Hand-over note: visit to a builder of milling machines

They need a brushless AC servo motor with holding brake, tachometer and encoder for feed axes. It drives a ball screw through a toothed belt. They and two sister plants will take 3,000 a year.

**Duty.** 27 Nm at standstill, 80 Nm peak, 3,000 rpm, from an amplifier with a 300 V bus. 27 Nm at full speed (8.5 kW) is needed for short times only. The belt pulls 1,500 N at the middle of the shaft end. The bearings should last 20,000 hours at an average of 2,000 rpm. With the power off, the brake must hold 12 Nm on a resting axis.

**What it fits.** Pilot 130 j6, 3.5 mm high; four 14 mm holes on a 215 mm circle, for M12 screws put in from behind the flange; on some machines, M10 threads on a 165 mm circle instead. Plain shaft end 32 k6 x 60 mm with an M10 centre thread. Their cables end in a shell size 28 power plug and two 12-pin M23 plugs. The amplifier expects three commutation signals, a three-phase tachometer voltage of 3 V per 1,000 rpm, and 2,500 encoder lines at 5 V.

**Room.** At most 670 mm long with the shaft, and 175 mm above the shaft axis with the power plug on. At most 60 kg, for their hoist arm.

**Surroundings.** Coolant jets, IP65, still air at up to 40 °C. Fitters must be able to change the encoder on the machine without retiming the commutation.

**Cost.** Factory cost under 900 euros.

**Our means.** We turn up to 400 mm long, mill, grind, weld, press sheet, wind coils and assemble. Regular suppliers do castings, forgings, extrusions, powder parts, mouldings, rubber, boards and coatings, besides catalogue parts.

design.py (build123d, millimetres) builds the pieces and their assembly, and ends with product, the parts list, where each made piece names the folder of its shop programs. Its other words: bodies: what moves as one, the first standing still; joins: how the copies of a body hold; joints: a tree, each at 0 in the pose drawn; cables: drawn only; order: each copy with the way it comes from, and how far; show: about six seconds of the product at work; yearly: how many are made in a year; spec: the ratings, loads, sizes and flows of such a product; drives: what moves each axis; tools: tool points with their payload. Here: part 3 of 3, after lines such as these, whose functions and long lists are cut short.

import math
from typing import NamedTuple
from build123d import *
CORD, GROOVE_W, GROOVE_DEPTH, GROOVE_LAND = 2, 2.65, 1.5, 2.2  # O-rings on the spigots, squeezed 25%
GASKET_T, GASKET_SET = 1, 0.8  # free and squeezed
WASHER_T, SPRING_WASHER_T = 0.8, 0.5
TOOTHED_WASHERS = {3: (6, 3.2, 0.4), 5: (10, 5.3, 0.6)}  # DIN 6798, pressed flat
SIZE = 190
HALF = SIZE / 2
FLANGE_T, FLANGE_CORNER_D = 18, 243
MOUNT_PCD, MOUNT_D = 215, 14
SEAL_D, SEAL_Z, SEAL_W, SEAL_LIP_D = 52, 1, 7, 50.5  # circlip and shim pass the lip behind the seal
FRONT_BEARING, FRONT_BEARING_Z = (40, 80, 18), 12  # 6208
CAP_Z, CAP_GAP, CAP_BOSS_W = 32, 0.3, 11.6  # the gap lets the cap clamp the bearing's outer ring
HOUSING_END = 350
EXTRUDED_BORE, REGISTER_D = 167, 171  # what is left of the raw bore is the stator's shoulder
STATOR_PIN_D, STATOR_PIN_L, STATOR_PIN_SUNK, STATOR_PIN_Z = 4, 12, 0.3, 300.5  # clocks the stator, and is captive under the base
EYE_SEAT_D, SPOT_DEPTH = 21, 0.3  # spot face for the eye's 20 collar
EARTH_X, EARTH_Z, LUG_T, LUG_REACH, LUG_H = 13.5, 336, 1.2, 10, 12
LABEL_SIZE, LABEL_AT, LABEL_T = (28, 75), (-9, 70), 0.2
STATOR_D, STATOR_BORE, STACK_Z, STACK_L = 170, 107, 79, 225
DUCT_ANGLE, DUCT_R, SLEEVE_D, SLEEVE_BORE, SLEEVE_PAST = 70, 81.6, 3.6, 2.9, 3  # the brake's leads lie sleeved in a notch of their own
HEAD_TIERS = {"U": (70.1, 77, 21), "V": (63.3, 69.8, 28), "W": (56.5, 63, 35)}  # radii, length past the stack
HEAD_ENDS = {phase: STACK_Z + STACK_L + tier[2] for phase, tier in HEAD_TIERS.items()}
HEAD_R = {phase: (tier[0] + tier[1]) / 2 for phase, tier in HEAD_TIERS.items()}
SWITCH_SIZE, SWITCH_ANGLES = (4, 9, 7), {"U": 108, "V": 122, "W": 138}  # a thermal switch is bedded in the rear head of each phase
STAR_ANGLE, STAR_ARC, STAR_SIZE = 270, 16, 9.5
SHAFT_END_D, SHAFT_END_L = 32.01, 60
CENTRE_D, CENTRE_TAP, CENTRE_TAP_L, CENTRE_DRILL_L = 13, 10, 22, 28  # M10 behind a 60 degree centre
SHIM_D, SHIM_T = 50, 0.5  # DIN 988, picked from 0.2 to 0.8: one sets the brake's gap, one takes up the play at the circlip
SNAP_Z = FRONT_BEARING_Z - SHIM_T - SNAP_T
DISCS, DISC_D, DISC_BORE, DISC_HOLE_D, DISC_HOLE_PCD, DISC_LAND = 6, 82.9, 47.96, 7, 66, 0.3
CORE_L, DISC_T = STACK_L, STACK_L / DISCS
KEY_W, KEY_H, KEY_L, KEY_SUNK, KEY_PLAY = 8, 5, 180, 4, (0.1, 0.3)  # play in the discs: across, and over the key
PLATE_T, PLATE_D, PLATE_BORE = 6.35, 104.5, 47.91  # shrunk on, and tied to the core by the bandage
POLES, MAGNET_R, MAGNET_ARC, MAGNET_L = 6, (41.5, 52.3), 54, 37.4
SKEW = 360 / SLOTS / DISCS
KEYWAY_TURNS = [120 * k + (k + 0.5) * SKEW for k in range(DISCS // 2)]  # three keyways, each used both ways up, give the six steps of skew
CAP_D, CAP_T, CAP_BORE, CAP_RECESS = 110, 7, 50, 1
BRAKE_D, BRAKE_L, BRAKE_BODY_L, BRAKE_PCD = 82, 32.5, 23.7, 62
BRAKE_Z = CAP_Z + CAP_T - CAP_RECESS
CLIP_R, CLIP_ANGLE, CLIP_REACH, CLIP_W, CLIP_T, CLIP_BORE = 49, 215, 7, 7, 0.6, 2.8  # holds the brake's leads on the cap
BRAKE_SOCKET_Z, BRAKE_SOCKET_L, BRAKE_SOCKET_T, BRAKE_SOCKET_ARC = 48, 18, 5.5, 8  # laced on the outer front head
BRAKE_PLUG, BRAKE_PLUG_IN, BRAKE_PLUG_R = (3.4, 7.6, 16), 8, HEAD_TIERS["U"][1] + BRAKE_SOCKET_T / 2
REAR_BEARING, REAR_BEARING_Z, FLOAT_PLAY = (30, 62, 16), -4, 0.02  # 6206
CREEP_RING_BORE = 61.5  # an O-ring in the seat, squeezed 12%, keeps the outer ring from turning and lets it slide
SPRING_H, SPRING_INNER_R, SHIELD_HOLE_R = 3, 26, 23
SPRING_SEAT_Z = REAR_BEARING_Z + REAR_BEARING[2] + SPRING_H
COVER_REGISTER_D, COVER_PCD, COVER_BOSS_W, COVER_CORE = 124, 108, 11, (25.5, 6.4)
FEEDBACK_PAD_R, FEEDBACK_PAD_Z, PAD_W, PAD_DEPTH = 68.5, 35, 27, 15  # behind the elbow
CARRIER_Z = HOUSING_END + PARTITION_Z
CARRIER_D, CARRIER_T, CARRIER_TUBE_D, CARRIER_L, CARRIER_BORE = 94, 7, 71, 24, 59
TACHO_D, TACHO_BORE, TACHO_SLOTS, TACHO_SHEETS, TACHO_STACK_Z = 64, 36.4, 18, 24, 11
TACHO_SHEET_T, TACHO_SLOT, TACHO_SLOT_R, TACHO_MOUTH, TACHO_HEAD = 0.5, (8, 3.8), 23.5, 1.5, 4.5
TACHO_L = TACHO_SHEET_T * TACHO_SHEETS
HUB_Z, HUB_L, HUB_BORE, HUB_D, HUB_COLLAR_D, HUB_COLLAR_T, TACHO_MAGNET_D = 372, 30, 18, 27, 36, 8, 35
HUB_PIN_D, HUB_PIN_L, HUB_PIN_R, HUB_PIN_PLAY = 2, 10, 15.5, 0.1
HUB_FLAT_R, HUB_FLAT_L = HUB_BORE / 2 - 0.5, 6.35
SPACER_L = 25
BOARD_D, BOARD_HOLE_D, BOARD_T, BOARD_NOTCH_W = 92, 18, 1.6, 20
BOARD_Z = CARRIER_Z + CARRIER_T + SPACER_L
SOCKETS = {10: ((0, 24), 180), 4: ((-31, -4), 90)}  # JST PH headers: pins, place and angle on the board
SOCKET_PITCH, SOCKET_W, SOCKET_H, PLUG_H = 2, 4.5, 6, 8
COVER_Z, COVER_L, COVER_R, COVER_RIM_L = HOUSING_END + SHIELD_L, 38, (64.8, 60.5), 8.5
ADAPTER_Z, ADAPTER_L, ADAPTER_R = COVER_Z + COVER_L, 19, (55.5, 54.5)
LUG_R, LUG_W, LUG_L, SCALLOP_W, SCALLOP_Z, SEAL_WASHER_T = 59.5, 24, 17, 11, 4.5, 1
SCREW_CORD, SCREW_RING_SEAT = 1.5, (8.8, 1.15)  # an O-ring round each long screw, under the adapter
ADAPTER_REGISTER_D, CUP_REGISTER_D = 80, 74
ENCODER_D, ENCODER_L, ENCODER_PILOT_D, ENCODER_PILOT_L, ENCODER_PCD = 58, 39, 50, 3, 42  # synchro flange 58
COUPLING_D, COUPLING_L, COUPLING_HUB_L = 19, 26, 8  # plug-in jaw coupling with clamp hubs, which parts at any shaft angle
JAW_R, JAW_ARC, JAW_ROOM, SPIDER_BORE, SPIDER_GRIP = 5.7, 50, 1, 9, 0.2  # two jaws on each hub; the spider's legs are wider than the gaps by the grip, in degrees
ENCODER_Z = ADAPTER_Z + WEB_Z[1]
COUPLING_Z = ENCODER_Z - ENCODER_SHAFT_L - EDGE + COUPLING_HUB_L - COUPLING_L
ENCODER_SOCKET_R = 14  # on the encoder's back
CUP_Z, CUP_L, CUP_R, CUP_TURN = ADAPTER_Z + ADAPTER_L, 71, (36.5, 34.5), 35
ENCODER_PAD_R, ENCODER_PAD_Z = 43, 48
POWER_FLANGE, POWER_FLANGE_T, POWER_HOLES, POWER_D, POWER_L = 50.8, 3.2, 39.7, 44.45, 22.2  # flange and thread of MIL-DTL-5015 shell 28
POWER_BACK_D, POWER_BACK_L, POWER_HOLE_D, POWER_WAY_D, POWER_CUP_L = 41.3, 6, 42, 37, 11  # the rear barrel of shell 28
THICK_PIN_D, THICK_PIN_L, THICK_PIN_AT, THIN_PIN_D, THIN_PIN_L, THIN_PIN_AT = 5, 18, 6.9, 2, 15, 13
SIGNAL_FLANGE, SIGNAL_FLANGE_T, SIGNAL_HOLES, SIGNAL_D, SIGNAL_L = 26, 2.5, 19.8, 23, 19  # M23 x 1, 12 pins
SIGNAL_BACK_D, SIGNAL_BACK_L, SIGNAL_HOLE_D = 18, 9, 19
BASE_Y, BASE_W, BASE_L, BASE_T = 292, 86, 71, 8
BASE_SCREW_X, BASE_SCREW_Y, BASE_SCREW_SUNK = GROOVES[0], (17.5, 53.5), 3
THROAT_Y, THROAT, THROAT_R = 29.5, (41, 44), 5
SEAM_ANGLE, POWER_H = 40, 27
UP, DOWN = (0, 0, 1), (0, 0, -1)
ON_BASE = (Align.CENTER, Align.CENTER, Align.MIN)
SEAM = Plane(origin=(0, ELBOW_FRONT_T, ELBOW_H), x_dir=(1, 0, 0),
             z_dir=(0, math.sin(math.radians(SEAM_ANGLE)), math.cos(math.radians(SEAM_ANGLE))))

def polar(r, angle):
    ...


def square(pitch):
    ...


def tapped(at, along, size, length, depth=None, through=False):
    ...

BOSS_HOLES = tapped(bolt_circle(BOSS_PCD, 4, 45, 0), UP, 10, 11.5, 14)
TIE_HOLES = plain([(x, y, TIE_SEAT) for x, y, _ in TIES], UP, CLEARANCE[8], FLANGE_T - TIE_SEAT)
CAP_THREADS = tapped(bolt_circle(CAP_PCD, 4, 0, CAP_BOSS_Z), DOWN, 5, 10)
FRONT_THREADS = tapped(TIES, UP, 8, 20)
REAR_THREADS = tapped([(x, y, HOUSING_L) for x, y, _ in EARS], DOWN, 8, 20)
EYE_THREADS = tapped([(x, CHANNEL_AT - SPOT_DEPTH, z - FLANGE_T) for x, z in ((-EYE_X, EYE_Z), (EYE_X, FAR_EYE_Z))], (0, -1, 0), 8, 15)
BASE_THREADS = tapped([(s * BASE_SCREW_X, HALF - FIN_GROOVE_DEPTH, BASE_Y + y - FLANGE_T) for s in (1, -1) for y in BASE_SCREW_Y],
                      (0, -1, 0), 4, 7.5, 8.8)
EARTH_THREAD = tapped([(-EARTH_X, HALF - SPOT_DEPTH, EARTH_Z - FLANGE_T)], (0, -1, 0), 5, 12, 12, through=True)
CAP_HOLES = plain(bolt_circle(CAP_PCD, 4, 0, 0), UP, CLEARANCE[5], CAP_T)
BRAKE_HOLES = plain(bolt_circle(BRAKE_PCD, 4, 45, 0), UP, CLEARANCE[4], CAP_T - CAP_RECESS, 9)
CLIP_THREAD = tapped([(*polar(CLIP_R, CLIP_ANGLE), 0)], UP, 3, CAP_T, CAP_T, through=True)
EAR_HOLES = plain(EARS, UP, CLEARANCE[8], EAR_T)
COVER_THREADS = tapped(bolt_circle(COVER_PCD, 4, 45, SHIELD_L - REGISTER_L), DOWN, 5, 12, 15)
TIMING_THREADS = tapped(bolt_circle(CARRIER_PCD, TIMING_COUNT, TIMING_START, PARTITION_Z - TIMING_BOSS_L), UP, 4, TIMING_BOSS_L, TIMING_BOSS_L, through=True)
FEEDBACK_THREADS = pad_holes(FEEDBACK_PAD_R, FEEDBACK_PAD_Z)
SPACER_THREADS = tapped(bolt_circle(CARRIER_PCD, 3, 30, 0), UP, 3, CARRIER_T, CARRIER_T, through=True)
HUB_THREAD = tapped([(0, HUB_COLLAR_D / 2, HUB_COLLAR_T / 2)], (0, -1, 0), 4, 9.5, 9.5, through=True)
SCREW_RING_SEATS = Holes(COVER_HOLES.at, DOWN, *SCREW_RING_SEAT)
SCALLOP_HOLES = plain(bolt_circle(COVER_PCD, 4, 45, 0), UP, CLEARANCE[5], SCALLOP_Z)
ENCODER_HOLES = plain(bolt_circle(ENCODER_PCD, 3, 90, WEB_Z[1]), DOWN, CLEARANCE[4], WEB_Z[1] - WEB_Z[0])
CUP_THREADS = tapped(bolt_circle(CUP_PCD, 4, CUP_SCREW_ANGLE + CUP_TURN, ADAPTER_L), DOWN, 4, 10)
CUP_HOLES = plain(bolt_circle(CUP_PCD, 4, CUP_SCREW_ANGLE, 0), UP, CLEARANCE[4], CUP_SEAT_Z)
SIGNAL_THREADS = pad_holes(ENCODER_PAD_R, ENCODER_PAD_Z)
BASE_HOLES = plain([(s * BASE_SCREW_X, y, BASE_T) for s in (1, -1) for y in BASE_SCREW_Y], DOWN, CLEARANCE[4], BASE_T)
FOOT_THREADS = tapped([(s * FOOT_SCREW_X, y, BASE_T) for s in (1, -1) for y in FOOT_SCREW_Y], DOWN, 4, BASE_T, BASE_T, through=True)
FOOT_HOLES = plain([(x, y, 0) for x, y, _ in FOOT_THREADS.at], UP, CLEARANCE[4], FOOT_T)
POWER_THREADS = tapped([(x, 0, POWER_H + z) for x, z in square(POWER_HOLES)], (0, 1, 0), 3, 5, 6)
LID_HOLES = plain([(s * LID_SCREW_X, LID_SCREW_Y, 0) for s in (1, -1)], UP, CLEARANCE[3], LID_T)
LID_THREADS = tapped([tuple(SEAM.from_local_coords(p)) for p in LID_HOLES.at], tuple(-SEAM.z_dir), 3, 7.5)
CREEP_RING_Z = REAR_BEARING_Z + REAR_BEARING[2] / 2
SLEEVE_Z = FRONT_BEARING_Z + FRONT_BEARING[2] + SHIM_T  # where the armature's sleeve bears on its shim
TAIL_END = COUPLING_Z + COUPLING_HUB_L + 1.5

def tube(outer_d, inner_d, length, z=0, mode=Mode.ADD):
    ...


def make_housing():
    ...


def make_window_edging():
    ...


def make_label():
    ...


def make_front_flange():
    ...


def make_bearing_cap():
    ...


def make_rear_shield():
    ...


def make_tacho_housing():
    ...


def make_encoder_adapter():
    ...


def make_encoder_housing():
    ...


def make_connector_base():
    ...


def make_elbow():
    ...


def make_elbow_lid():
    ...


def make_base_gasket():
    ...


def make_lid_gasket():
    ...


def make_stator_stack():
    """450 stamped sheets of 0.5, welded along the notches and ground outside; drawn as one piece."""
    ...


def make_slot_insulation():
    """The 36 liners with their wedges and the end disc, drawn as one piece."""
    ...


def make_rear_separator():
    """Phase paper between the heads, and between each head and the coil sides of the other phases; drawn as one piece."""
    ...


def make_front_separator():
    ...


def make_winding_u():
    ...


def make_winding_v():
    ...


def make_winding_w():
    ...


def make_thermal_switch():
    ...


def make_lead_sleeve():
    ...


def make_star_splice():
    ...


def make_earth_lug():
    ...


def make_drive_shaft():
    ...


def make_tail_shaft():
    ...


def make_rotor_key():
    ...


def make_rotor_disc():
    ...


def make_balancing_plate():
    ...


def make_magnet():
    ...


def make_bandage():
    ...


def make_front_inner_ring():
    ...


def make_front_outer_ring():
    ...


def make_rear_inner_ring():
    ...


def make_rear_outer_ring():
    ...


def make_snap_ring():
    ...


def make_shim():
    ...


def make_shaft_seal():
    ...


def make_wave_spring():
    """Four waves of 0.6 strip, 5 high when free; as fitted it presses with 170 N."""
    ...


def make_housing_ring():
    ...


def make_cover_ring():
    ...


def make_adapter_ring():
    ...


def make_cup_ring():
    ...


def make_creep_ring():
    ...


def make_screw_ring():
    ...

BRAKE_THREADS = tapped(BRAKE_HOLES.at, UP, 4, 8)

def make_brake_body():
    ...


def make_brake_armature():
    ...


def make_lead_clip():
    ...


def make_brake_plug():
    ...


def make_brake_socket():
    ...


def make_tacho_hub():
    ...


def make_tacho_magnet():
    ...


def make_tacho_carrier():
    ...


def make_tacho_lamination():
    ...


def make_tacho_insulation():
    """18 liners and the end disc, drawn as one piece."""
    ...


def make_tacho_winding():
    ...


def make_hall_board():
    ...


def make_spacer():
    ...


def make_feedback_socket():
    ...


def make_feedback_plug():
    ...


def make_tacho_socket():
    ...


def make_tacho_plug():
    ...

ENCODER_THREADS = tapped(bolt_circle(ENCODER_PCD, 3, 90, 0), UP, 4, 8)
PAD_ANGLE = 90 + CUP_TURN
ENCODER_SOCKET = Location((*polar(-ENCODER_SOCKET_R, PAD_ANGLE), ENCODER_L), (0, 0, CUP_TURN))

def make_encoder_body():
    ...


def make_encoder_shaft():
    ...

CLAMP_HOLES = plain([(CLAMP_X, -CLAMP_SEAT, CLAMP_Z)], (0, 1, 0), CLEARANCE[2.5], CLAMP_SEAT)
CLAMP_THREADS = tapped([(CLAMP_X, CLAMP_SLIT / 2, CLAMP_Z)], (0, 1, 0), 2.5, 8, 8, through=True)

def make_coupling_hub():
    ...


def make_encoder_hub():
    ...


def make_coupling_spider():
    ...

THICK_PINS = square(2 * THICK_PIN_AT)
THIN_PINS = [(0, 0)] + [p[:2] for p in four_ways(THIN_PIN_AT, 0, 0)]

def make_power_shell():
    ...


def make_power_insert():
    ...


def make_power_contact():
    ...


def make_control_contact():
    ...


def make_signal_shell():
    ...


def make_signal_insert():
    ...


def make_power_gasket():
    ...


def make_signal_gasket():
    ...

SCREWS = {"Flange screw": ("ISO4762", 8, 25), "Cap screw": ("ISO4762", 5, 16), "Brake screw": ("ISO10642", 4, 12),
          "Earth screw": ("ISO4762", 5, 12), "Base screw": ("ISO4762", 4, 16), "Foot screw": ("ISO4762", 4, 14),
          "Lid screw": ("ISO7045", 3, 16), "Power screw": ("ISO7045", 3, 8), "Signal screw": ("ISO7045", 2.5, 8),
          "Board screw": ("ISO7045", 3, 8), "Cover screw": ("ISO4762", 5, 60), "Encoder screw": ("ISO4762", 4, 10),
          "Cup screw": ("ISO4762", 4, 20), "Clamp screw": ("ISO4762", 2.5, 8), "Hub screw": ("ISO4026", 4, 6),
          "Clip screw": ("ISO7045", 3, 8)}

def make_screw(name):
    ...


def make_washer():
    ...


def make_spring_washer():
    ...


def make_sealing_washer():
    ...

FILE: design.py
def toothed_washer(size):
    """Drawn without its teeth."""
    with BuildPart() as washer:
        tube(*TOOTHED_WASHERS[size])
    return washer.part


def make_earth_washer():
    return toothed_washer(5)


def make_lid_washer():
    return toothed_washer(3)


def dowel(d, length):
    with BuildPart() as pin:
        Cylinder(d / 2, length, align=ON_BASE)
        chamfer(pin.edges().filter_by(GeomType.CIRCLE), 0.1 * d)
    return pin.part


def make_hub_pin():
    return dowel(HUB_PIN_D, HUB_PIN_L)


def make_stator_pin():
    return dowel(STATOR_PIN_D, STATOR_PIN_L)


# ---- Places. The motor lies on its housing, with the shaft toward -y.
MOTOR = Plane(origin=(0, 0, HALF), x_dir=(-1, 0, 0), z_dir=(0, 1, 0)).location
SUNK = Pos(0, 0, (GASKET_SET - GASKET_T) / 2)  # a gasket, squeezed alike from both sides


def at(z, angle=0):
    return MOTOR * Location((0, 0, z), (0, 0, angle))


def heads(place, holes, lift=0, far_side=False):
    """Where the screws of a hole pattern bear: lifted off the mouths, or off the far ends."""
    out = Vector(holes.along) * (1 if far_side else -1)
    return [place * Plane(origin=Vector(p) + out * (lift + far_side * holes.depth), z_dir=out).location for p in holes.at]


def ring_at(z, way=-1):
    return at(z + way * (GROOVE_LAND + GROOVE_W / 2))


def pad_at(place, r, z):
    return place * Plane(origin=(0, r, z), x_dir=(1, 0, 0), z_dir=(0, 1, 0)).location


BASE = Location((0, BASE_Y, SIZE))
ELBOW = BASE * Pos(0, 0, BASE_T)
LID = ELBOW * SEAM.offset(GASKET_SET).location
POWER_SEAT = ELBOW * Plane(origin=(0, 0, POWER_H), x_dir=(1, 0, 0), z_dir=(0, -1, 0)).location
POWER = POWER_SEAT * Pos(0, 0, GASKET_SET)
CUP = at(CUP_Z, CUP_TURN)
SIGNAL_SEATS = [pad_at(at(HOUSING_END), FEEDBACK_PAD_R, FEEDBACK_PAD_Z), pad_at(CUP, ENCODER_PAD_R, ENCODER_PAD_Z)]
SIGNALS = [seat * Pos(0, 0, GASKET_SET) for seat in SIGNAL_SEATS]
SOCKET_PLACES = {pins: at(BOARD_Z + BOARD_T) * Location((*xy, 0), (0, 0, angle)) for pins, (xy, angle) in SOCKETS.items()}
EARTH = Location((EARTH_X, EARTH_Z, SIZE - SPOT_DEPTH), (0, 0, -90))
CLIP = at(CAP_Z + CAP_T, CLIP_ANGLE) * Pos(CLIP_R, 0, 0)
ENCODER_HUB = at(COUPLING_Z + COUPLING_L) * Rot(0, 180, 0)
DISC_TURNS = [Rot(0, 0, -turn) for turn in KEYWAY_TURNS[::-1]] + [Rot(0, 0, turn) * Rot(0, 180, 0) for turn in KEYWAY_TURNS]
MAGNET_ANGLES = [(ring - (DISCS - 1) / 2) * SKEW + pole * 360 / POLES for ring in range(DISCS) for pole in range(POLES)]
MAGNET_PLACES = [at(STACK_Z + (k // POLES + 0.5) * DISC_T - MAGNET_L / 2, angle) for k, angle in enumerate(MAGNET_ANGLES)]
BASE_SCREW_PLACES = heads(BASE, BASE_HOLES, -BASE_SCREW_SUNK) + heads(at(HOUSING_END), TIMING_THREADS, CARRIER_T + WASHER_T, far_side=True)

if __name__ == "__main__":
    disc, magnet, tacho_lamination = make_rotor_disc(), make_magnet(), make_tacho_lamination()
    plate, housing_ring, base_gasket, spacer = make_balancing_plate(), make_housing_ring(), make_base_gasket(), make_spacer()
    power_contact, control_contact, washer, sealing_washer = make_power_contact(), make_control_contact(), make_washer(), make_sealing_washer()
    signal_shell, signal_insert, signal_gasket = make_signal_shell(), make_signal_insert(), make_signal_gasket()
    spring_washer, screw_ring, lid_washer, shim = make_spring_washer(), make_screw_ring(), make_lid_washer(), make_shim()
    thermal_switch, feedback_plug = make_thermal_switch(), make_feedback_plug()
    screw = {name: make_screw(name) for name in SCREWS}
    assembly = Compound(children=[
        at(FLANGE_T) * make_housing(),  # Housing-1
        Location((*LABEL_AT, SIZE)) * make_label(),  # Label-1
        at(STACK_Z) * make_stator_stack(),  # Stator stack-1
        pad_at(MOTOR, HALF - STATOR_PIN_SUNK - STATOR_PIN_L, STATOR_PIN_Z) * make_stator_pin(),  # Stator pin-1
        at(STACK_Z) * make_slot_insulation(),  # Slot insulation-1
        at(STACK_Z) * make_winding_u(),  # Winding U-1
        at(STACK_Z) * make_winding_v(),  # Winding V-1
        at(STACK_Z) * make_winding_w(),  # Winding W-1
        at(STACK_Z) * make_front_separator(),  # Front separator-1
        at(STACK_Z + STACK_L) * make_rear_separator(),  # Rear separator-1
        *[at(HEAD_ENDS[phase], angle) * Pos(HEAD_R[phase], 0, 0) * thermal_switch for phase, angle in SWITCH_ANGLES.items()],  # Thermal switch
        at(STACK_Z, DUCT_ANGLE) * Pos(DUCT_R, 0, 0) * make_lead_sleeve(),  # Lead sleeve-1
        at(BRAKE_SOCKET_Z, DUCT_ANGLE) * make_brake_socket(),  # Brake socket-1
        at(BRAKE_SOCKET_Z, DUCT_ANGLE) * make_brake_plug(),  # Brake plug-1
        at(HEAD_ENDS["U"], STAR_ANGLE) * make_star_splice(),  # Star splice-1
        at(FLANGE_T) * make_window_edging(),  # Window edging-1
        at(0) * make_front_flange(),  # Front flange-1

        *[place * housing_ring for place in (ring_at(FLANGE_T, 1), ring_at(HOUSING_END))],  # Housing ring
        *[place * screw["Flange screw"] for place in heads(at(0), TIE_HOLES) + heads(at(HOUSING_END), EAR_HOLES, far_side=True)],  # Flange screw
        at(SEAL_Z) * make_shaft_seal(),  # Shaft seal-1
        at(SNAP_Z) * make_snap_ring(),  # Snap ring-1
        *[at(z - SHIM_T) * shim for z in (SLEEVE_Z, FRONT_BEARING_Z)],  # Shim
        at(FRONT_BEARING_Z) * make_front_inner_ring(),  # Front inner ring-1
        at(FRONT_BEARING_Z) * make_front_outer_ring(),  # Front outer ring-1
        at(CAP_Z) * make_bearing_cap(),  # Bearing cap-1
        *[place * spring_washer for place in heads(at(CAP_Z), CAP_HOLES, far_side=True)],  # Spring washer
        *[place * screw["Cap screw"] for place in heads(at(CAP_Z), CAP_HOLES, SPRING_WASHER_T, far_side=True)],  # Cap screw
        at(BRAKE_Z) * make_brake_body(),  # Brake body-1
        *[place * screw["Brake screw"] for place in heads(at(CAP_Z), BRAKE_HOLES, -0.02)],  # Brake screw
        CLIP * make_lead_clip(),  # Lead clip-1
        CLIP * Pos(0, 0, 2 * CLIP_T) * screw["Clip screw"],  # Clip screw-1
        at(BRAKE_Z) * make_brake_armature(),  # Brake armature-1
        at(0) * make_drive_shaft(),  # Drive shaft-1
        at(0) * make_tail_shaft(),  # Tail shaft-1
        at(0) * make_rotor_key(),  # Rotor key-1
        *[place * plate for place in (at(STACK_Z - PLATE_T), at(STACK_Z + CORE_L))],  # Balancing plate
        *[at(STACK_Z + (k + 0.5) * DISC_T) * turn * disc for k, turn in enumerate(DISC_TURNS)],  # Rotor disc
        *[place * magnet for place in MAGNET_PLACES],  # Magnet
        at(STACK_Z) * make_bandage(),  # Bandage-1
        at(HOUSING_END + REAR_BEARING_Z) * make_rear_inner_ring(),  # Rear inner ring-1
        at(HOUSING_END + REAR_BEARING_Z) * make_rear_outer_ring(),  # Rear outer ring-1
        at(HOUSING_END + SPRING_SEAT_Z - SPRING_H) * make_wave_spring(),  # Wave spring-1
        at(HOUSING_END + CREEP_RING_Z) * make_creep_ring(),  # Creep ring-1
        at(HOUSING_END) * make_rear_shield(),  # Rear shield-1
        at(HUB_Z) * make_tacho_hub(),  # Tacho hub-1
        pad_at(at(HUB_Z), HUB_FLAT_R + SCREWS["Hub screw"][2], HUB_COLLAR_T / 2) * screw["Hub screw"],  # Hub screw-1
        at(HUB_Z) * Pos(0, -HUB_PIN_R, 0) * make_hub_pin(),  # Hub pin-1
        at(HUB_Z + HUB_COLLAR_T) * make_tacho_magnet(),  # Tacho magnet-1
        at(CARRIER_Z) * make_tacho_carrier(),  # Tacho carrier-1
        *[at(CARRIER_Z + TACHO_STACK_Z + k * TACHO_SHEET_T) * tacho_lamination for k in range(TACHO_SHEETS)],  # Tacho lamination
        at(CARRIER_Z + TACHO_STACK_Z) * make_tacho_insulation(),  # Tacho insulation-1
        at(CARRIER_Z + TACHO_STACK_Z) * make_tacho_winding(),  # Tacho winding-1
        *[place * washer for place in heads(at(HOUSING_END), TIMING_THREADS, CARRIER_T, far_side=True) + heads(ELBOW, FOOT_HOLES, far_side=True)],  # Washer
        *[place * screw["Base screw"] for place in BASE_SCREW_PLACES],  # Base screw
        *[place * spacer for place in heads(at(CARRIER_Z), SPACER_THREADS, far_side=True)],  # Spacer
        at(BOARD_Z) * make_hall_board(),  # Hall board-1
        *[place * screw["Board screw"] for place in heads(at(CARRIER_Z), SPACER_THREADS, SPACER_L + BOARD_T, far_side=True)],  # Board screw
        SOCKET_PLACES[10] * make_feedback_socket(),  # Feedback socket-1
        *[place * feedback_plug for place in (SOCKET_PLACES[10], at(ENCODER_Z) * ENCODER_SOCKET)],  # Feedback plug
        SOCKET_PLACES[4] * make_tacho_socket(),  # Tacho socket-1
        SOCKET_PLACES[4] * make_tacho_plug(),  # Tacho plug-1
        at(COUPLING_Z) * make_coupling_hub(),  # Coupling hub-1
        at(COUPLING_Z + COUPLING_HUB_L + JAW_ROOM) * make_coupling_spider(),  # Coupling spider-1
        ENCODER_HUB * make_encoder_hub(),  # Encoder hub-1
        *[place * screw["Clamp screw"] for place in heads(at(COUPLING_Z), CLAMP_HOLES) + heads(ENCODER_HUB, CLAMP_HOLES)],  # Clamp screw
        at(COVER_Z) * make_tacho_housing(),  # Tacho housing-1
        ring_at(COVER_Z) * make_cover_ring(),  # Cover ring-1
        *[place * screw_ring for place in heads(at(COVER_Z), SCREW_RING_SEATS, -SCREW_RING_SEATS.depth / 2)],  # Screw ring
        at(ADAPTER_Z) * make_encoder_adapter(),  # Encoder adapter-1
        ring_at(ADAPTER_Z) * make_adapter_ring(),  # Adapter ring-1
        *[place * sealing_washer for place in heads(at(ADAPTER_Z), SCALLOP_HOLES, far_side=True)],  # Sealing washer
        *[place * screw["Cover screw"] for place in heads(at(ADAPTER_Z), SCALLOP_HOLES, SEAL_WASHER_T, far_side=True)],  # Cover screw
        at(ENCODER_Z) * make_encoder_body(),  # Encoder body-1
        at(ENCODER_Z) * make_encoder_shaft(),  # Encoder shaft-1
        *[place * screw["Encoder screw"] for place in heads(at(ADAPTER_Z), ENCODER_HOLES, far_side=True)],  # Encoder screw
        CUP * make_encoder_housing(),  # Encoder housing-1
        ring_at(CUP_Z) * make_cup_ring(),  # Cup ring-1
        *[place * screw["Cup screw"] for place in heads(CUP, CUP_HOLES, far_side=True)],  # Cup screw
        *[seat * SUNK * signal_gasket for seat in SIGNAL_SEATS],  # Signal gasket
        *[place * signal_shell for place in SIGNALS],  # Signal shell
        *[place * signal_insert for place in SIGNALS],  # Signal insert
        *[place * Pos(x, y, SIGNAL_FLANGE_T) * screw["Signal screw"] for place in SIGNALS for x, y in square(SIGNAL_HOLES)],  # Signal screw
        EARTH * make_earth_lug(),  # Earth lug-1
        EARTH * Pos(0, 0, LUG_T) * make_earth_washer(),  # Earth washer-1
        EARTH * Pos(0, 0, LUG_T + TOOTHED_WASHERS[5][2]) * screw["Earth screw"],  # Earth screw-1
        *[BASE * Pos(0, THROAT_Y, z) * SUNK * base_gasket for z in (0, BASE_T - GASKET_SET)],  # Base gasket
        BASE * make_connector_base(),  # Connector base-1
        ELBOW * make_elbow(),  # Elbow-1
        *[place * screw["Foot screw"] for place in heads(ELBOW, FOOT_HOLES, WASHER_T, far_side=True)],  # Foot screw
        POWER_SEAT * SUNK * make_power_gasket(),  # Power gasket-1
        POWER * make_power_shell(),  # Power shell-1
        POWER * make_power_insert(),  # Power insert-1
        *[POWER * Pos(x, y, 0) * power_contact for x, y in THICK_PINS],  # Power contact
        *[POWER * Pos(x, y, 0) * control_contact for x, y in THIN_PINS],  # Control contact
        *[POWER * Pos(x, y, POWER_FLANGE_T) * screw["Power screw"] for x, y in square(POWER_HOLES)],  # Power screw
        ELBOW * SEAM.location * SUNK * make_lid_gasket(),  # Lid gasket-1
        LID * make_elbow_lid(),  # Elbow lid-1
        *[place * lid_washer for place in heads(LID, LID_HOLES, far_side=True)],  # Lid washer
        *[place * screw["Lid screw"] for place in heads(LID, LID_HOLES, TOOTHED_WASHERS[3][2], far_side=True)],  # Lid screw
    ])

# ---- The product
FRONT, REAR, ABOVE, BELOW = [0, -1, 0], [0, 1, 0], [0, 0, 1], [0, 0, -1]
BLACK, PAPER, CASTING = "#302d34 paint", "#e8dcb0 plastic", "aluminium A380"


def copies(name, count, first=1):
    return [f"{name}-{k}" for k in range(first, first + count)]


def put(names, way=None, travel=0):
    return {"put": [names] if isinstance(names, str) else names, **({"from": way, "travel": travel} if way else {})}


def wound(name):
    return {"put": [name], "in_place": "wound"}


def outward(place):
    return list((place * Pos(0, 0, 1)).position - place.position)


def threads(*patterns):
    return [{"male": False, "d": h.tap, "pitch": h.pitch, "from": list(p), "to": list(Vector(p) + Vector(h.along) * h.tap_depth)}
            for h in patterns for p in h.at]


def made(name, material, finish, *tapped_holes):
    return {name: {"folder": name.lower().replace(" ", "_"), "material": material, "finish": finish,
                   **({"threads": threads(*tapped_holes)} if tapped_holes else {})}}


def bought(name, sold_as, material, finish, grams=None, **more):
    return {name: {"bought": sold_as, "material": material, "finish": finish, **({"grams": grams} if grams else {}), **more}}


def o_ring_name(register_d):
    return f"ORING {round(register_d - 2 * GROOVE_DEPTH, 1):g}x{CORD}"


def signal_steps(k):
    way = outward(SIGNALS[k - 1])
    return [put(f"Signal gasket-{k}", way, 10), put([f"Signal shell-{k}", f"Signal insert-{k}"], way, 20),
            put(copies("Signal screw", 4, 4 * k - 3), way, 30)]


def cable(d, colour, *points):
    """Points are (x, y, height over the axis) and a direction."""
    return {"d": d, "finish": f"{colour} plastic", "through": [["frame", [x, y, z + HALF], list(way)] for (x, y, z), way in points]}


def round_point(r, angle, z):
    x, y = polar(r, angle)
    return -x, z, y


def radial(angle, sign=1):
    return tuple(sign * v for v in round_point(1, angle, 0))


def pin(x, z):
    return (x, BASE_Y - GASKET_SET + POWER_CUP_L, HALF + BASE_T + POWER_H + z), FRONT


def head_top(phase, x, z):
    return (x, z, math.sqrt(HEAD_TIERS[phase][1] ** 2 - x * x)), ABOVE


def plug_top(pins):
    x, y = SOCKETS[pins][0]
    return -x, PLUG_TOP, y


def tangent(angle, sign=1):
    return radial(angle + 90, sign)


def in_clip(x, y):
    p = (CLIP * Pos(x, y - CLIP_REACH, CLIP_BORE / 2 + CLIP_T)).position
    return (p.X, p.Y, p.Z - HALF), radial(CLIP_ANGLE)


def brake_tail(side, colour):
    """From the brake through its clip, and in a bow round the front chamber, which lets the drive end stand 70 off to be plugged in."""
    r, z = BRAKE_PLUG_R - 3, CAP_Z - 1 + 0.8 * side
    bow = [(round_point(r, angle, z), tangent(angle, -1)) for angle in range(CLIP_ANGLE - 30, DUCT_ANGLE + 20, -30)]
    return cable(BRAKE_LEAD_D, colour, in_clip(math.sqrt((BRAKE_D / 2) ** 2 - CLIP_REACH ** 2) - CLIP_R, 0.7 * side), in_clip(CLIP_W / 2 + 1, 0.7 * side), *bow,
                 (round_point(BRAKE_PLUG_R, DUCT_ANGLE + 1.3 * side, BRAKE_SOCKET_Z + BRAKE_PLUG_IN - BRAKE_PLUG[2]), REAR))


def brake_lead(side, colour, *way_to_pin):
    """Laid with the stator: from the socket through the sleeve."""
    through = [(round_point(DUCT_R, DUCT_ANGLE + 0.5 * side, z), REAR) for z in (STACK_Z - SLEEVE_PAST, STACK_Z + STACK_L + SLEEVE_PAST)]
    return cable(BRAKE_LEAD_D, colour, (round_point(BRAKE_PLUG_R, DUCT_ANGLE + 1.3 * side, BRAKE_SOCKET_Z + BRAKE_SOCKET_L), REAR), *through, *way_to_pin)


def switch_end(phase, side, way):
    return round_point(HEAD_R[phase], SWITCH_ANGLES[phase] + 2 * side, HEAD_ENDS[phase]), way


def switch_link(outer, inner):
    angle = (SWITCH_ANGLES[outer] + SWITCH_ANGLES[inner]) / 2
    over = Vector(tangent(angle)) + Vector(radial(angle, -0.6))
    return cable(1.3, "white", switch_end(outer, 1, REAR), (round_point((HEAD_R[outer] + HEAD_R[inner]) / 2 + 0.5, angle, HEAD_ENDS[inner] + 6), tuple(over)),
                 switch_end(inner, -1, FRONT))


def tacho_lead(k, colour):
    """Round the board's rim, well away from the timing screws."""
    angle, (x, top, z), out = 182 + 2.6 * k, plug_top(4), BOARD_D / 2 + 2
    z -= (k - 1.5) * SOCKET_PITCH
    return cable(1, colour, (round_point(TACHO_SLOT_R + 3, angle, CARRIER_Z + TACHO_STACK_Z + TACHO_L + TACHO_HEAD - 0.3), radial(angle)),
                 (round_point(out - 6, angle, BOARD_Z - 4), radial(angle)), (round_point(out, angle, BOARD_Z + 2), REAR),
                 (round_point(out, angle, top), REAR), (round_point((out + x) / 2, angle, top + 8), radial(angle, -1)), ((x, top, z), FRONT))


def star_lead(start, way, side, *points):
    """From a head to one end of the splice. Points are (radius, degrees from the splice, z); way is outward and rearward at the start."""
    along = lambda angle: Vector(radial(STAR_ANGLE + side * (angle - 90)))
    place = lambda r, angle, z: round_point(r, STAR_ANGLE + side * angle, z)
    first = along(start[1]) + Vector(radial(STAR_ANGLE + side * start[1])) * way[0] + Vector(REAR) * way[1]
    return cable(4.4, "white", (place(*start), tuple(first)), *[(place(*p), tuple(along(p[1]))) for p in points])


def encoder_lead(r=ENCODER_SOCKET_R):
    """With one turn of slack, so that it is plugged in before the encoder housing goes on."""
    plug, top = ENCODER_Z + ENCODER_L + PLUG_H, CUP_Z + ENCODER_PAD_Z
    turn = [(round_point(2 * r * math.sin(k * math.pi / 4), PAD_ANGLE + 45 * k, top + 2 * (4 - k)), radial(PAD_ANGLE + 90 * k)) for k in range(5)]
    return cable(4.5, "grey", (round_point(-r, PAD_ANGLE, plug), REAR), (round_point(-r, PAD_ANGLE, top + 8 - r), REAR), *turn,
                 (round_point(ENCODER_PAD_R + GASKET_SET - SIGNAL_BACK_L, PAD_ANGLE, top), radial(PAD_ANGLE)))


def disc_steps(k):
    """A disc, and then its magnets, each laid between two ribs."""
    return [put(DISC_COPIES[k], REAR, TAIL_END - STACK_Z - k * DISC_T + 5),
            *[put(MAGNETS[m], list(radial(MAGNET_ANGLES[m])), 15) for m in range(k * POLES, (k + 1) * POLES)]]


DISC_COPIES = copies("Rotor disc", DISCS)
TACHO_LAMINATIONS, MAGNETS = copies("Tacho lamination", TACHO_SHEETS), copies("Magnet", POLES * DISCS)
WINDINGS = [f"Winding {phase}-1" for phase in HEAD_TIERS]
CONTACTS = [f"{kind} contact-{k}" for kind, k in (("Control", 5), ("Power", 3), ("Power", 4), ("Control", 1), ("Control", 2), ("Control", 4),
                                                  ("Power", 1), ("Power", 2), ("Control", 3))]  # from the bottom row up
PLUG_TOP = BOARD_Z + BOARD_T + PLUG_H
SWITCHES, BRAKE_LEAD_D = copies("Thermal switch", len(HEAD_TIERS)), 1.3
WIRE = "enamelled copper winding wire 1.25 mm class F, 42 turns of 7 in hand, resin-impregnated"
SEPARATOR = "aramid phase separators 0.3 mm class H"
POWER_RECEPTACLE = "receptacle with the flange and 1 3/4-18 thread of MS3102 shell 28, 4 crimp pins 80 A and 5 of 13 A in a resilient insert, 600 V"
SIGNAL_RECEPTACLE = "flange receptacle M23, 12 pins, keyed"
ENCODER = "incremental encoder 58 mm synchro flange, 2500 lines, 5 V RS-422, 12000 rpm, 100 C, with 10-pin header"
COUPLING = "plug-in jaw coupling 19 x 26 without backlash, clamp hubs, bores 8 and 6, spider for 100 C"
FRONT_BEARING_NAME, REAR_BEARING_NAME = "ball bearing 6208-2RS 40x80x18", "ball bearing 6206-2RS 30x62x16"

product = {
    "name": "AC servo motor, frame 112 C, 27 Nm, 3000 rpm, with brake, tachometer and encoder",
    "yearly": 3000,
    "pieces": {
        **made("Housing", "aluminium 6063-T6", BLACK, FRONT_THREADS, REAR_THREADS, EYE_THREADS, BASE_THREADS, EARTH_THREAD),
        **made("Front flange", CASTING, "aluminium", BOSS_HOLES, CAP_THREADS),
        **made("Rear shield", CASTING, BLACK, COVER_THREADS, TIMING_THREADS, FEEDBACK_THREADS),
        **made("Tacho housing", CASTING, BLACK),
        **made("Encoder adapter", CASTING, BLACK, CUP_THREADS),
        **made("Encoder housing", CASTING, BLACK, SIGNAL_THREADS),
        **made("Connector base", CASTING, BLACK, FOOT_THREADS),
        **made("Elbow", CASTING, BLACK, POWER_THREADS, LID_THREADS),
        **made("Elbow lid", CASTING, BLACK),
        **made("Base gasket", "rubber FKM", "black rubber"),
        **made("Lid gasket", "rubber NBR", "black rubber"),
        **made("Label", "PET", "white plastic"),
        **made("Tacho lamination", "electrical steel M400-50A", "steel"),  # the strip comes with insulating varnish C5 on both sides
        **made("Rotor disc", "sintered steel", "steel"),
        **made("Balancing plate", "aluminium 5052-H32", "aluminium"),
        **made("Drive shaft", "steel C45", "steel"),
        **made("Tail shaft", "steel C45", "steel"),
        **made("Bearing cap", "mild steel S235", "zinc steel", CLIP_THREAD),
        **made("Tacho hub", "free-cutting steel 11SMnPb30", "steel", HUB_THREAD),
        **made("Tacho carrier", "aluminium 6061-T6", "aluminium", SPACER_THREADS),
        **made("Hall board", "FR4", "green plastic"),
        **bought("Stator stack", "welded lamination stack for frame 112, M400-50A, 170 x 107 x 225, 36 slots", "electrical steel", "steel", 13800),
        **bought("Slot insulation", "aramid slot liners and wedges 0.3 mm class H, set of 36", "aramid paper", PAPER, 150),
        **bought("Winding U", WIRE + ", phase U", "copper", "copper", 2100),
        **bought("Winding V", WIRE + ", phase V", "copper", "copper", 2100),
        **bought("Winding W", WIRE + ", phase W", "copper", "copper", 2100),
        **bought("Front separator", SEPARATOR + ", front set", "aramid paper", PAPER, 8),
        **bought("Rear separator", SEPARATOR + ", rear set", "aramid paper", PAPER, 8),
        **bought("Thermal switch", "bimetal thermal switch 140 C, normally closed, 24 V 1 A, in an insulating cap", "steel", "white plastic", 1.5),
        **bought("Lead sleeve", f"insulating sleeve {SLEEVE_D} x {SLEEVE_BORE}, glass braid, class H, cut to length", "glass fibre", PAPER, 2),
        **bought("Brake socket", "cable socket, 2 poles, keyed, 5 A, 155 C", "PPS-GF40", "black plastic", 1.5),
        **bought("Brake plug", "cable plug, 2 poles, keyed, 5 A, 155 C", "PPS-GF40", "black plastic", 1),
        **bought("Lead clip", "P-clip 3 mm for M3, coated steel", "steel", "black plastic", 1),
        **bought("Rotor key", f"key steel DIN 6880 {KEY_W} x {KEY_H}, {KEY_L} long, with round ends", "steel C45", "steel"),
        **bought("Star splice", "insulated crimp splice 25 mm2", "copper", "white plastic", 6),
        **bought("Window edging", "silicone edging strip 0.8 mm, cut to length", "silicone", "#b5482f rubber"),
        **bought("Magnet", "hard ferrite arc magnet Y40 (0.45 T), R41.5 x R52.3 x 37.4, 54 degrees", "ferrite", "dark grey plastic", 88),
        **bought("Bandage", "glass-fibre banding tape in epoxy, 3 layers", "glass fibre", "#d9cf9a plastic", 58),
        **bought("Tacho magnet", "ferrite ring magnet 35 x 27 x 22, 6 poles, with index notch", "ferrite", "dark grey plastic", 42),
        **bought("Tacho insulation", "cuffed aramid slot liners 0.25 mm, set of 18", "aramid paper", PAPER, 2),
        **bought("Tacho winding", "enamelled copper winding wire 0.15 mm, three phases in star, 3 V per 1000 rpm", "copper", "copper", 60),
        **bought("Front inner ring", FRONT_BEARING_NAME, "bearing steel 100Cr6", "steel", 110),
        **bought("Front outer ring", FRONT_BEARING_NAME, "bearing steel 100Cr6", "steel", 260),
        **bought("Rear inner ring", REAR_BEARING_NAME, "bearing steel 100Cr6", "steel", 60),
        **bought("Rear outer ring", REAR_BEARING_NAME, "bearing steel 100Cr6", "steel", 140),
        **bought("Snap ring", "shaft circlip AV 40 with inward lugs, 1.75 thick", "spring steel", "blackened steel", 7, flexible=True),
        **bought("Shim", f"shim ring DIN 988 {FRONT_BEARING[0]}x{SHIM_D}x{SHIM_T}", "spring steel", "steel"),
        **bought("Wave spring", "wave spring washer for bearing 6206, 61 x 52 x 0.6, 170 N", "spring steel", "blackened steel", 4, flexible=True),
        **bought("Shaft seal", "radial shaft seal DIN 3760 A 40x52x7 FKM", "rubber FKM", "black rubber", 12),
        **bought("Brake body", "permanent-magnet holding brake 15 Nm, 24 V 18 W, magnet body", "steel", "zinc steel", 560, threads=threads(BRAKE_THREADS)),
        **bought("Brake armature", "armature with flat spring and hub, bore 42, for holding brake 15 Nm", "steel", "blackened steel", 305),
        **bought("Encoder body", ENCODER, "aluminium", "aluminium", 240, threads=threads(ENCODER_THREADS)),
        **bought("Encoder shaft", ENCODER, "stainless steel 304", "stainless steel", 5),
        **bought("Coupling hub", COUPLING, "aluminium", "aluminium", 6, threads=threads(CLAMP_THREADS)),
        **bought("Encoder hub", COUPLING, "aluminium", "aluminium", 6, threads=threads(CLAMP_THREADS)),
        **bought("Coupling spider", COUPLING, "rubber AU", "#b5482f rubber", 1),
        **bought("Spacer", "hexagon spacer M3 x 25, male-female", "brass C360", "brass", 5,
                 threads=[{"male": True, "d": 3, "pitch": 0.5, "from": [0, 0, 0], "to": [0, 0, -6]}, *threads(tapped([(0, 0, SPACER_L)], DOWN, 3, 8))]),
        **bought("Feedback socket", "header, JST PH pattern, 10 pins, 105 C grade", "PA6", "white plastic", 0.6),
        **bought("Feedback plug", "plug, JST PH pattern, 10 pins, keyed, 105 C grade", "PA6", "white plastic", 0.6),
        **bought("Tacho socket", "header, JST PH pattern, 4 pins, 105 C grade", "PA6", "white plastic", 0.3),
        **bought("Tacho plug", "plug, JST PH pattern, 4 pins, keyed, 105 C grade", "PA6", "white plastic", 0.3),
        **bought("Power shell", POWER_RECEPTACLE, "aluminium", "nickel", 32),
        **bought("Power insert", POWER_RECEPTACLE, "rubber CR", "#3c4038 rubber", 15),
        **bought("Power contact", POWER_RECEPTACLE, "brass C360", "silver", 5),
        **bought("Control contact", POWER_RECEPTACLE, "brass C360", "silver", 1),
        **bought("Signal shell", SIGNAL_RECEPTACLE, "brass C360", "nickel", 30),
        **bought("Signal insert", SIGNAL_RECEPTACLE, "PBT-GF30", "#a07c48 plastic", 8),
        **bought("Power gasket", "flange gasket for MS3102 shell 28, NBR 1 mm", "rubber NBR", "black rubber"),
        **bought("Signal gasket", "flange gasket for M23 receptacle, NBR 1 mm", "rubber NBR", "black rubber"),
        **bought("Earth lug", "cable lug 10 mm2 M5, angled, tinned copper", "copper", "tin", 5),
        **bought("Sealing washer", "sealing washer DIN 7603 A 5x9x1, soft aluminium", "aluminium", "aluminium"),
        **bought("Earth washer", "serrated lock washer DIN 6798 A 5.3", "spring steel", "zinc steel"),
        **bought("Lid washer", "serrated lock washer DIN 6798 A 3.2", "spring steel", "blackened steel"),
        **bought("Housing ring", o_ring_name(REGISTER_D), "rubber FKM", "black rubber"),
        **bought("Creep ring", f"ORING {CREEP_RING_BORE}x{CORD}", "rubber FKM", "black rubber"),
        **bought("Cover ring", o_ring_name(COVER_REGISTER_D), "rubber FKM", "black rubber"),
        "Adapter ring": {"bought": o_ring_name(ADAPTER_REGISTER_D)},
        "Cup ring": {"bought": o_ring_name(CUP_REGISTER_D)},
        "Screw ring": {"bought": f"ORING {SCREWS['Cover screw'][1]}x{SCREW_CORD}"},
        "Hub pin": {"bought": f"ISO2338 {HUB_PIN_D}x{HUB_PIN_L}"},
        "Stator pin": {"bought": f"ISO2338 {STATOR_PIN_D}x{STATOR_PIN_L}"},
        "Washer": {"bought": "ISO7089 M4", "finish": "blackened steel"},
        "Spring washer": {"bought": "DIN137 M5", "finish": "zinc steel"},
        **{name: {"bought": f"{standard} M{d}x{length}", "finish": "zinc steel" if name == "Earth screw" else "blackened steel"}
           for name, (standard, d, length) in SCREWS.items()},
    },
    "bodies": {
        "frame": ["Housing-1"],
        "rotor": ["Drive shaft-1", "Tail shaft-1", "Rotor key-1", *copies("Balancing plate", 2), *DISC_COPIES, *MAGNETS, "Bandage-1",
                  "Front inner ring-1", "Rear inner ring-1", "Snap ring-1", *copies("Shim", 2), "Brake armature-1",
                  "Tacho hub-1", "Hub screw-1", "Hub pin-1", "Tacho magnet-1", "Coupling hub-1", "Coupling spider-1", "Encoder hub-1",
                  *copies("Clamp screw", 2), "Encoder shaft-1"],
    },
    "joins": [
        ["Stator stack-1", "Housing-1", "press"], ["Stator pin-1", "Housing-1", "press"],  # the stack is shrunk in
        ["Slot insulation-1", "Stator stack-1", "glue"], *[[name, "Slot insulation-1", "glue"] for name in WINDINGS],  # impregnating resin
        ["Front separator-1", "Winding V-1", "glue"], ["Rear separator-1", "Winding V-1", "glue"], ["Lead sleeve-1", "Stator stack-1", "glue"],
        *[[switch, winding, "glue"] for switch, winding in zip(SWITCHES, WINDINGS)],
        ["Star splice-1", "Winding U-1", "glue"], ["Brake socket-1", "Winding U-1", "glue"],  # laced on and set in resin
        ["Window edging-1", "Housing-1", "glue"],
        ["Tail shaft-1", "Drive shaft-1", "weld"],  # preheated, and TIG-welded while it turns between centres
        *[[name, "Drive shaft-1", "press"] for name in ("Balancing plate-1", *DISC_COPIES)],
        *[[name, "Tail shaft-1", "press"] for name in ("Balancing plate-2", DISC_COPIES[-1])],
        *[[name, DISC_COPIES[k // POLES], "glue"] for k, name in enumerate(MAGNETS)],
        *[["Bandage-1", name, "glue"] for name in MAGNETS + copies("Balancing plate", 2)],
        ["Brake armature-1", "Drive shaft-1", "press"], ["Front inner ring-1", "Drive shaft-1", "press"], ["Rear inner ring-1", "Tail shaft-1", "press"],
        ["Shaft seal-1", "Front flange-1", "press"],  # its rubber case is sold 0.3 over the bore
        ["Snap ring-1", "Drive shaft-1", "snap"], ["Hub pin-1", "Tacho hub-1", "press"], ["Tacho magnet-1", "Tacho hub-1", "glue"],
        *[[name, "Tacho carrier-1", "glue"] for name in TACHO_LAMINATIONS],
        ["Tacho insulation-1", TACHO_LAMINATIONS[-1], "glue"], ["Tacho winding-1", "Tacho insulation-1", "glue"],  # varnished into all of them
        ["Coupling hub-1", "Tail shaft-1", "clamp"], ["Encoder hub-1", "Encoder shaft-1", "clamp"],
        ["Coupling spider-1", "Coupling hub-1", "press"], ["Coupling spider-1", "Encoder hub-1", "press"],  # squeezed between the jaws
        ["Feedback socket-1", "Hall board-1", "solder"], ["Tacho socket-1", "Hall board-1", "solder"],
        ["Feedback plug-1", "Feedback socket-1", "press"], ["Tacho plug-1", "Tacho socket-1", "press"],  # plugged in, with a friction lock
        ["Feedback plug-2", "Encoder body-1", "press"], ["Brake plug-1", "Brake socket-1", "press"],
        *[[name, "Power insert-1", "snap"] for name in CONTACTS],
        *[[f"Signal insert-{k}", f"Signal shell-{k}", "press"] for k in (1, 2)],  # as sold
        ["Label-1", "Housing-1", "glue"],
    ],
    "joints": [{"name": "shaft", "type": "hinge", "on": "frame", "moves": "rotor", "at": [0, FRONT_BEARING_Z + FRONT_BEARING[2] / 2, HALF], "axis": REAR}],
    # With the magnets at 100 C, 42 turns a phase in 0.30 T give 0.56 Nm/A: 27 Nm at 48 A, with 415 W of copper loss.
    # Cold, 0.35 T gives 209 V at 3000 rpm, on the amplifier's 300 V bus.
    # Windings and all magnets make the torque; rated is at standstill, and the brake holds 15 Nm with the power off
    "drives": [{"joint": "shaft", "by": ["Stator stack-1", MAGNETS[len(MAGNETS) // 2]], "rated": 27, "peak": 80, "speed": 3000 * 6, "brake": True}],
    "tools": [{"on": "Drive shaft-1", "at": [0, -SHAFT_END_L / 2, HALF], "payload_kg": 150}],  # no payload, but the pull of a toothed belt

    # The amplifier, its fuses and contactor, the brake's varistor and the stop button are in the machine's cabinet; the cables end at the receptacles.
    # U, V, W: 300 V bus, 48 A, 143 A for peaks; amplifier > thick pins > 10 mm2 leads, laced to the rear head > windings > star splice.
    # Earth: fourth thick pin > 10 mm2 lead > lug on a bare milled pad, with a screw and serrated washer of its own in the housing.
    #   The machined joint faces are left unpainted and bond the castings; serrated washers bond the lid.
    # Brake: 24 V, 0.75 A, from the brake contact behind the stop circuit > two thin pins > two sleeved leads in the stator > socket > plug > brake.
    # Thermal switches: 24 V input of the amplifier > two thin pins > the three switches in series, so that any one phase trips it.
    # Hall board: 15 V, under 60 mA, from the amplifier > receptacle on the rear shield > ten leads in a sleeve > J1, with 3 Hall signals and the tachometer.
    # Tachometer: U black, V brown, W grey and the star point blue > four leads > pins 1 to 4 of J2 on the Hall board.
    # Encoder: 5 V, 120 mA, from the controller > receptacle on the encoder housing > 8-core cable and plug, with A, B and index in pairs.
    "cables": [
        cable(5.4, "black", head_top("U", -8, 319.5), ((-7.5, 319.5, 105), ABOVE), pin(-THICK_PIN_AT, -THICK_PIN_AT)),
        cable(5.4, "brown", head_top("V", 1.5, 329), ((2, 328, 99), ABOVE), pin(THICK_PIN_AT, -THICK_PIN_AT)),
        cable(5.4, "grey", head_top("W", -8, 336), ((-8, 335, 105), ABOVE), pin(-THICK_PIN_AT, THICK_PIN_AT)),
        star_lead((73.5, 40, HEAD_ENDS["U"]), (0.1, 0.4), -1, (77.5, STAR_ARC / 2, 328)),
        star_lead((66.5, 60, HEAD_ENDS["V"]), (0, 0.4), 1, (72, 32, 335), (75, STAR_ARC / 2, 330)),
        star_lead((HEAD_TIERS["W"][1], 60, 336), (0.4, 0), -1, (71.5, 32, 335.5), (73, STAR_ARC / 2, 332.3)),
        cable(5.4, "yellow", ((EARTH_X, EARTH_Z - LUG_REACH, HALF - SPOT_DEPTH + LUG_H), ABOVE), pin(THICK_PIN_AT, THICK_PIN_AT)),
        brake_tail(-1, "red"), brake_tail(1, "blue"),
        brake_lead(-1, "red", ((-21.5, 320, 77.5), (1, 0.5, 0.3)), ((-15, 323, 87.5), ABOVE), ((-14, 322, 112), ABOVE), pin(-THIN_PIN_AT, 0)),
        brake_lead(1, "blue", ((-20.5, 316.5, 78), (1, 0.5, 0.3)), ((-14, 319, 87.5), ABOVE), ((-12, 314.5, 101), ABOVE), ((-0.5, 313, 120), ABOVE), pin(0, 0)),
        cable(1.3, "white", switch_end("U", -1, REAR), ((16, 330, 74), (-1, 0, 0.7)), ((8, 324, 79), (-0.6, -1, 0.3)), ((2, 317, 88), ABOVE),
              ((0, 314, 106), ABOVE), pin(0, -THIN_PIN_AT)),
        switch_link("U", "V"), switch_link("V", "W"),
        cable(1.3, "white", switch_end("W", 1, REAR), (round_point(66, 138, 345), (0.2, 0, 1)), (round_point(74, 120, 343), tangent(120, -1)),
              ((10, 337, 76), (-1, -0.2, 0.2)), ((2.5, 336, 87), ABOVE), ((4, 335, 108), ABOVE), ((13, 315, 130), FRONT), pin(THIN_PIN_AT, 0)),
        # The feedback cable passes outside the upper timing screw, and comes to its plug from the side.
        cable(3.5, "grey", ((0, HOUSING_END + FEEDBACK_PAD_Z, FEEDBACK_PAD_R + GASKET_SET - SIGNAL_BACK_L), DOWN), ((0, 396, 49.5), REAR),
              ((-11, 411, 49), (-0.7, 0.7, -0.15)), ((-22, 423, 37), (0, 0.2, -1)), ((-10.5, PLUG_TOP + 11.5, 25), (1, 0, -0.1)), (plug_top(10), FRONT)),
        *[tacho_lead(k, colour) for k, colour in enumerate(("blue", "grey", "brown", "black"))],
        encoder_lead(),
    ],
    "order": [
        {"group": "stator", "steps": [
            put("Stator stack-1"), put("Slot insulation-1", FRONT, 240), put("Front separator-1", FRONT, 10), put("Rear separator-1", REAR, 10),
            *[wound(name) for name in WINDINGS[::-1]], put(SWITCHES, REAR, 25), put("Star splice-1", REAR, 20),
            put("Lead sleeve-1", list(radial(DUCT_ANGLE)), 10), put("Brake socket-1", list(radial(DUCT_ANGLE)), 10)]},
        put("Housing-1"), put("Stator pin-1", ABOVE, 20), put("@stator", REAR, 320), put("Window edging-1", ABOVE, 15),
        {"group": "shaft", "steps": [put("Drive shaft-1"), put("Tail shaft-1", REAR, 30)]},
        {"group": "rotor", "steps": [
            put("@shaft"), put("Balancing plate-1", REAR, 375), put("Rotor key-1", ABOVE, 35), *[step for k in range(DISCS) for step in disc_steps(k)],
            put("Balancing plate-2", REAR, 140), wound("Bandage-1"), put("Brake armature-1", FRONT, 135), put("Shim-1", FRONT, 95),
            put(["Rear inner ring-1", "Rear outer ring-1"], REAR, 100),
            put("Tacho hub-1", REAR, 75), put("Hub screw-1", ABOVE, 15), put("Hub pin-1", REAR, 35), put("Tacho magnet-1", REAR, 65)]},
        {"group": "brake", "steps": [put("Bearing cap-1"), put("Brake body-1", REAR, 10), put(copies("Brake screw", 4), FRONT, 20),
                                     put("Lead clip-1", REAR, 30), put("Clip screw-1", REAR, 35)]},
        # The first shim is picked by gauging the brake's face and the armature's sleeve; a feeler checks the gap while the drive end is open.
        {"group": "drive end", "steps": [
            put("Front flange-1"), put("Housing ring-1", REAR, 15), put(["Front inner ring-1", "Front outer ring-1"], REAR, 25),
            put("@brake", REAR, 10), put(copies("Spring washer", 4), REAR, 30), put(copies("Cap screw", 4), REAR, 45), put("@rotor", REAR, 130),
            put("Shim-2", FRONT, 80), put("Snap ring-1", FRONT, 80), put("Shaft seal-1", FRONT, 75)]},
        # The brake is plugged in when the drive end stands 70 off on its guide rods.
        put("Brake plug-1", FRONT, 45), put("@drive end", FRONT, 430), put(copies("Flange screw", 8), FRONT, 40),
        {"group": "shield", "steps": [put("Rear shield-1"), put("Housing ring-2", FRONT, 15), put("Wave spring-1", FRONT, 25),
                                      put("Creep ring-1", FRONT, 20), *signal_steps(1)]},
        put("@shield", REAR, 100), put(copies("Flange screw", 4, 9), REAR, 40),
        put("Earth lug-1", ABOVE, 15), put("Earth washer-1", ABOVE, 15), put("Earth screw-1", ABOVE, 20),
        put("Base gasket-1", ABOVE, 20), put("Connector base-1", ABOVE, 20), put(copies("Base screw", 4), ABOVE, 25), put("Base gasket-2", ABOVE, 15),
        {"group": "elbow", "steps": [put("Elbow-1"), put("Power gasket-1", FRONT, 10), put(["Power shell-1", "Power insert-1"], FRONT, 25),
                                     put(copies("Power screw", 4), FRONT, 35)]},
        put("@elbow", ABOVE, 15), put(copies("Washer", 4, 4), ABOVE, 55), put(copies("Foot screw", 4), ABOVE, 65),
        # The contacts are crimped to the leads on the bench, and click into the insert from behind, through the lid's opening.
        *[{"put": [name], "path": [[0, 26, 0], [0, 10, 10], [0, 0, 50]]} for name in CONTACTS],
        put("Lid gasket-1", outward(LID), 10), put("Elbow lid-1", outward(LID), 20),
        put(copies("Lid washer", 2), outward(LID), 25), put(copies("Lid screw", 2), outward(LID), 35),
        {"group": "board", "steps": [put("Hall board-1"), put(["Feedback socket-1", "Tacho socket-1"], REAR, 10)]},
        {"group": "tachometer", "steps": [
            put("Tacho carrier-1"), *[put(name, REAR, 20) for name in TACHO_LAMINATIONS], put("Tacho insulation-1", REAR, 20), wound("Tacho winding-1"),
            put(copies("Spacer", 3), REAR, 30), put("@board", REAR, 10), put(copies("Board screw", 3), REAR, 15), put("Tacho plug-1", REAR, 10)]},
        put("@tachometer", REAR, 80), put(copies("Washer", 3), REAR, 45), put(copies("Base screw", 3, 5), REAR, 60), put("Feedback plug-1", REAR, 15),
        # Each hub is clamped against a gauge, so that the jaws keep their room at the ends.
        put("Coupling hub-1", REAR, 15), put("Clamp screw-1", BELOW, 15), put("Coupling spider-1", REAR, 20),
        {"group": "cover", "steps": [put("Tacho housing-1"), put("Cover ring-1", FRONT, 15)]},
        put("@cover", REAR, 50), put(copies("Screw ring", 4), REAR, 10),
        {"group": "encoder", "steps": [put(["Encoder body-1", "Encoder shaft-1"]), put("Encoder hub-1", FRONT, 15), put("Clamp screw-2", BELOW, 15)]},
        {"group": "adapter", "steps": [put("Encoder adapter-1"), put("Adapter ring-1", FRONT, 15), put("@encoder", REAR, 45),
                                       put(copies("Encoder screw", 3), FRONT, 25)]},
        # The encoder's hub is turned by hand until its jaws find the gaps; the motor's shaft and brake stay as they are.
        put("@adapter", REAR, 30), put(copies("Sealing washer", 4), REAR, 25), put(copies("Cover screw", 4), REAR, 80),
        put("Feedback plug-2", REAR, 10),
        {"group": "cup", "steps": [put("Encoder housing-1"), put("Cup ring-1", FRONT, 15), *signal_steps(2)]},
        put("@cup", REAR, 45), put(copies("Cup screw", 4), REAR, 80), put("Label-1", ABOVE, 5),
    ],
    "show": [{"move": {"shaft": 720}, "seconds": 2}, {"move": {"shaft": 450}, "seconds": 1}, {"move": {"shaft": 1890}, "seconds": 2, "steady": True},
             {"move": {"shaft": 1800}, "seconds": 1}],
    "spec": {
        "grams": 52000,
        "size": [SIZE, SHAFT_END_L + CUP_Z + CUP_L, 251], "volts": 300, "ip": 65,
        "watts": 8500,  # 27 Nm at 3000 rpm, for short times; in continuous duty the torque falls with speed, and the thermal switches limit it
        "mates": [["Front flange-1", f"PCD {MOUNT_PCD}"], ["Drive shaft-1", f"M{CENTRE_TAP}"]],
        "loads": [{"on": "Drive shaft-1", "newtons": 1500, "way": [0, 0, -1], "at": [0, -SHAFT_END_L / 2, HALF]},
                  {"joint": "shaft", "newton_metres": 80}],
    },
}
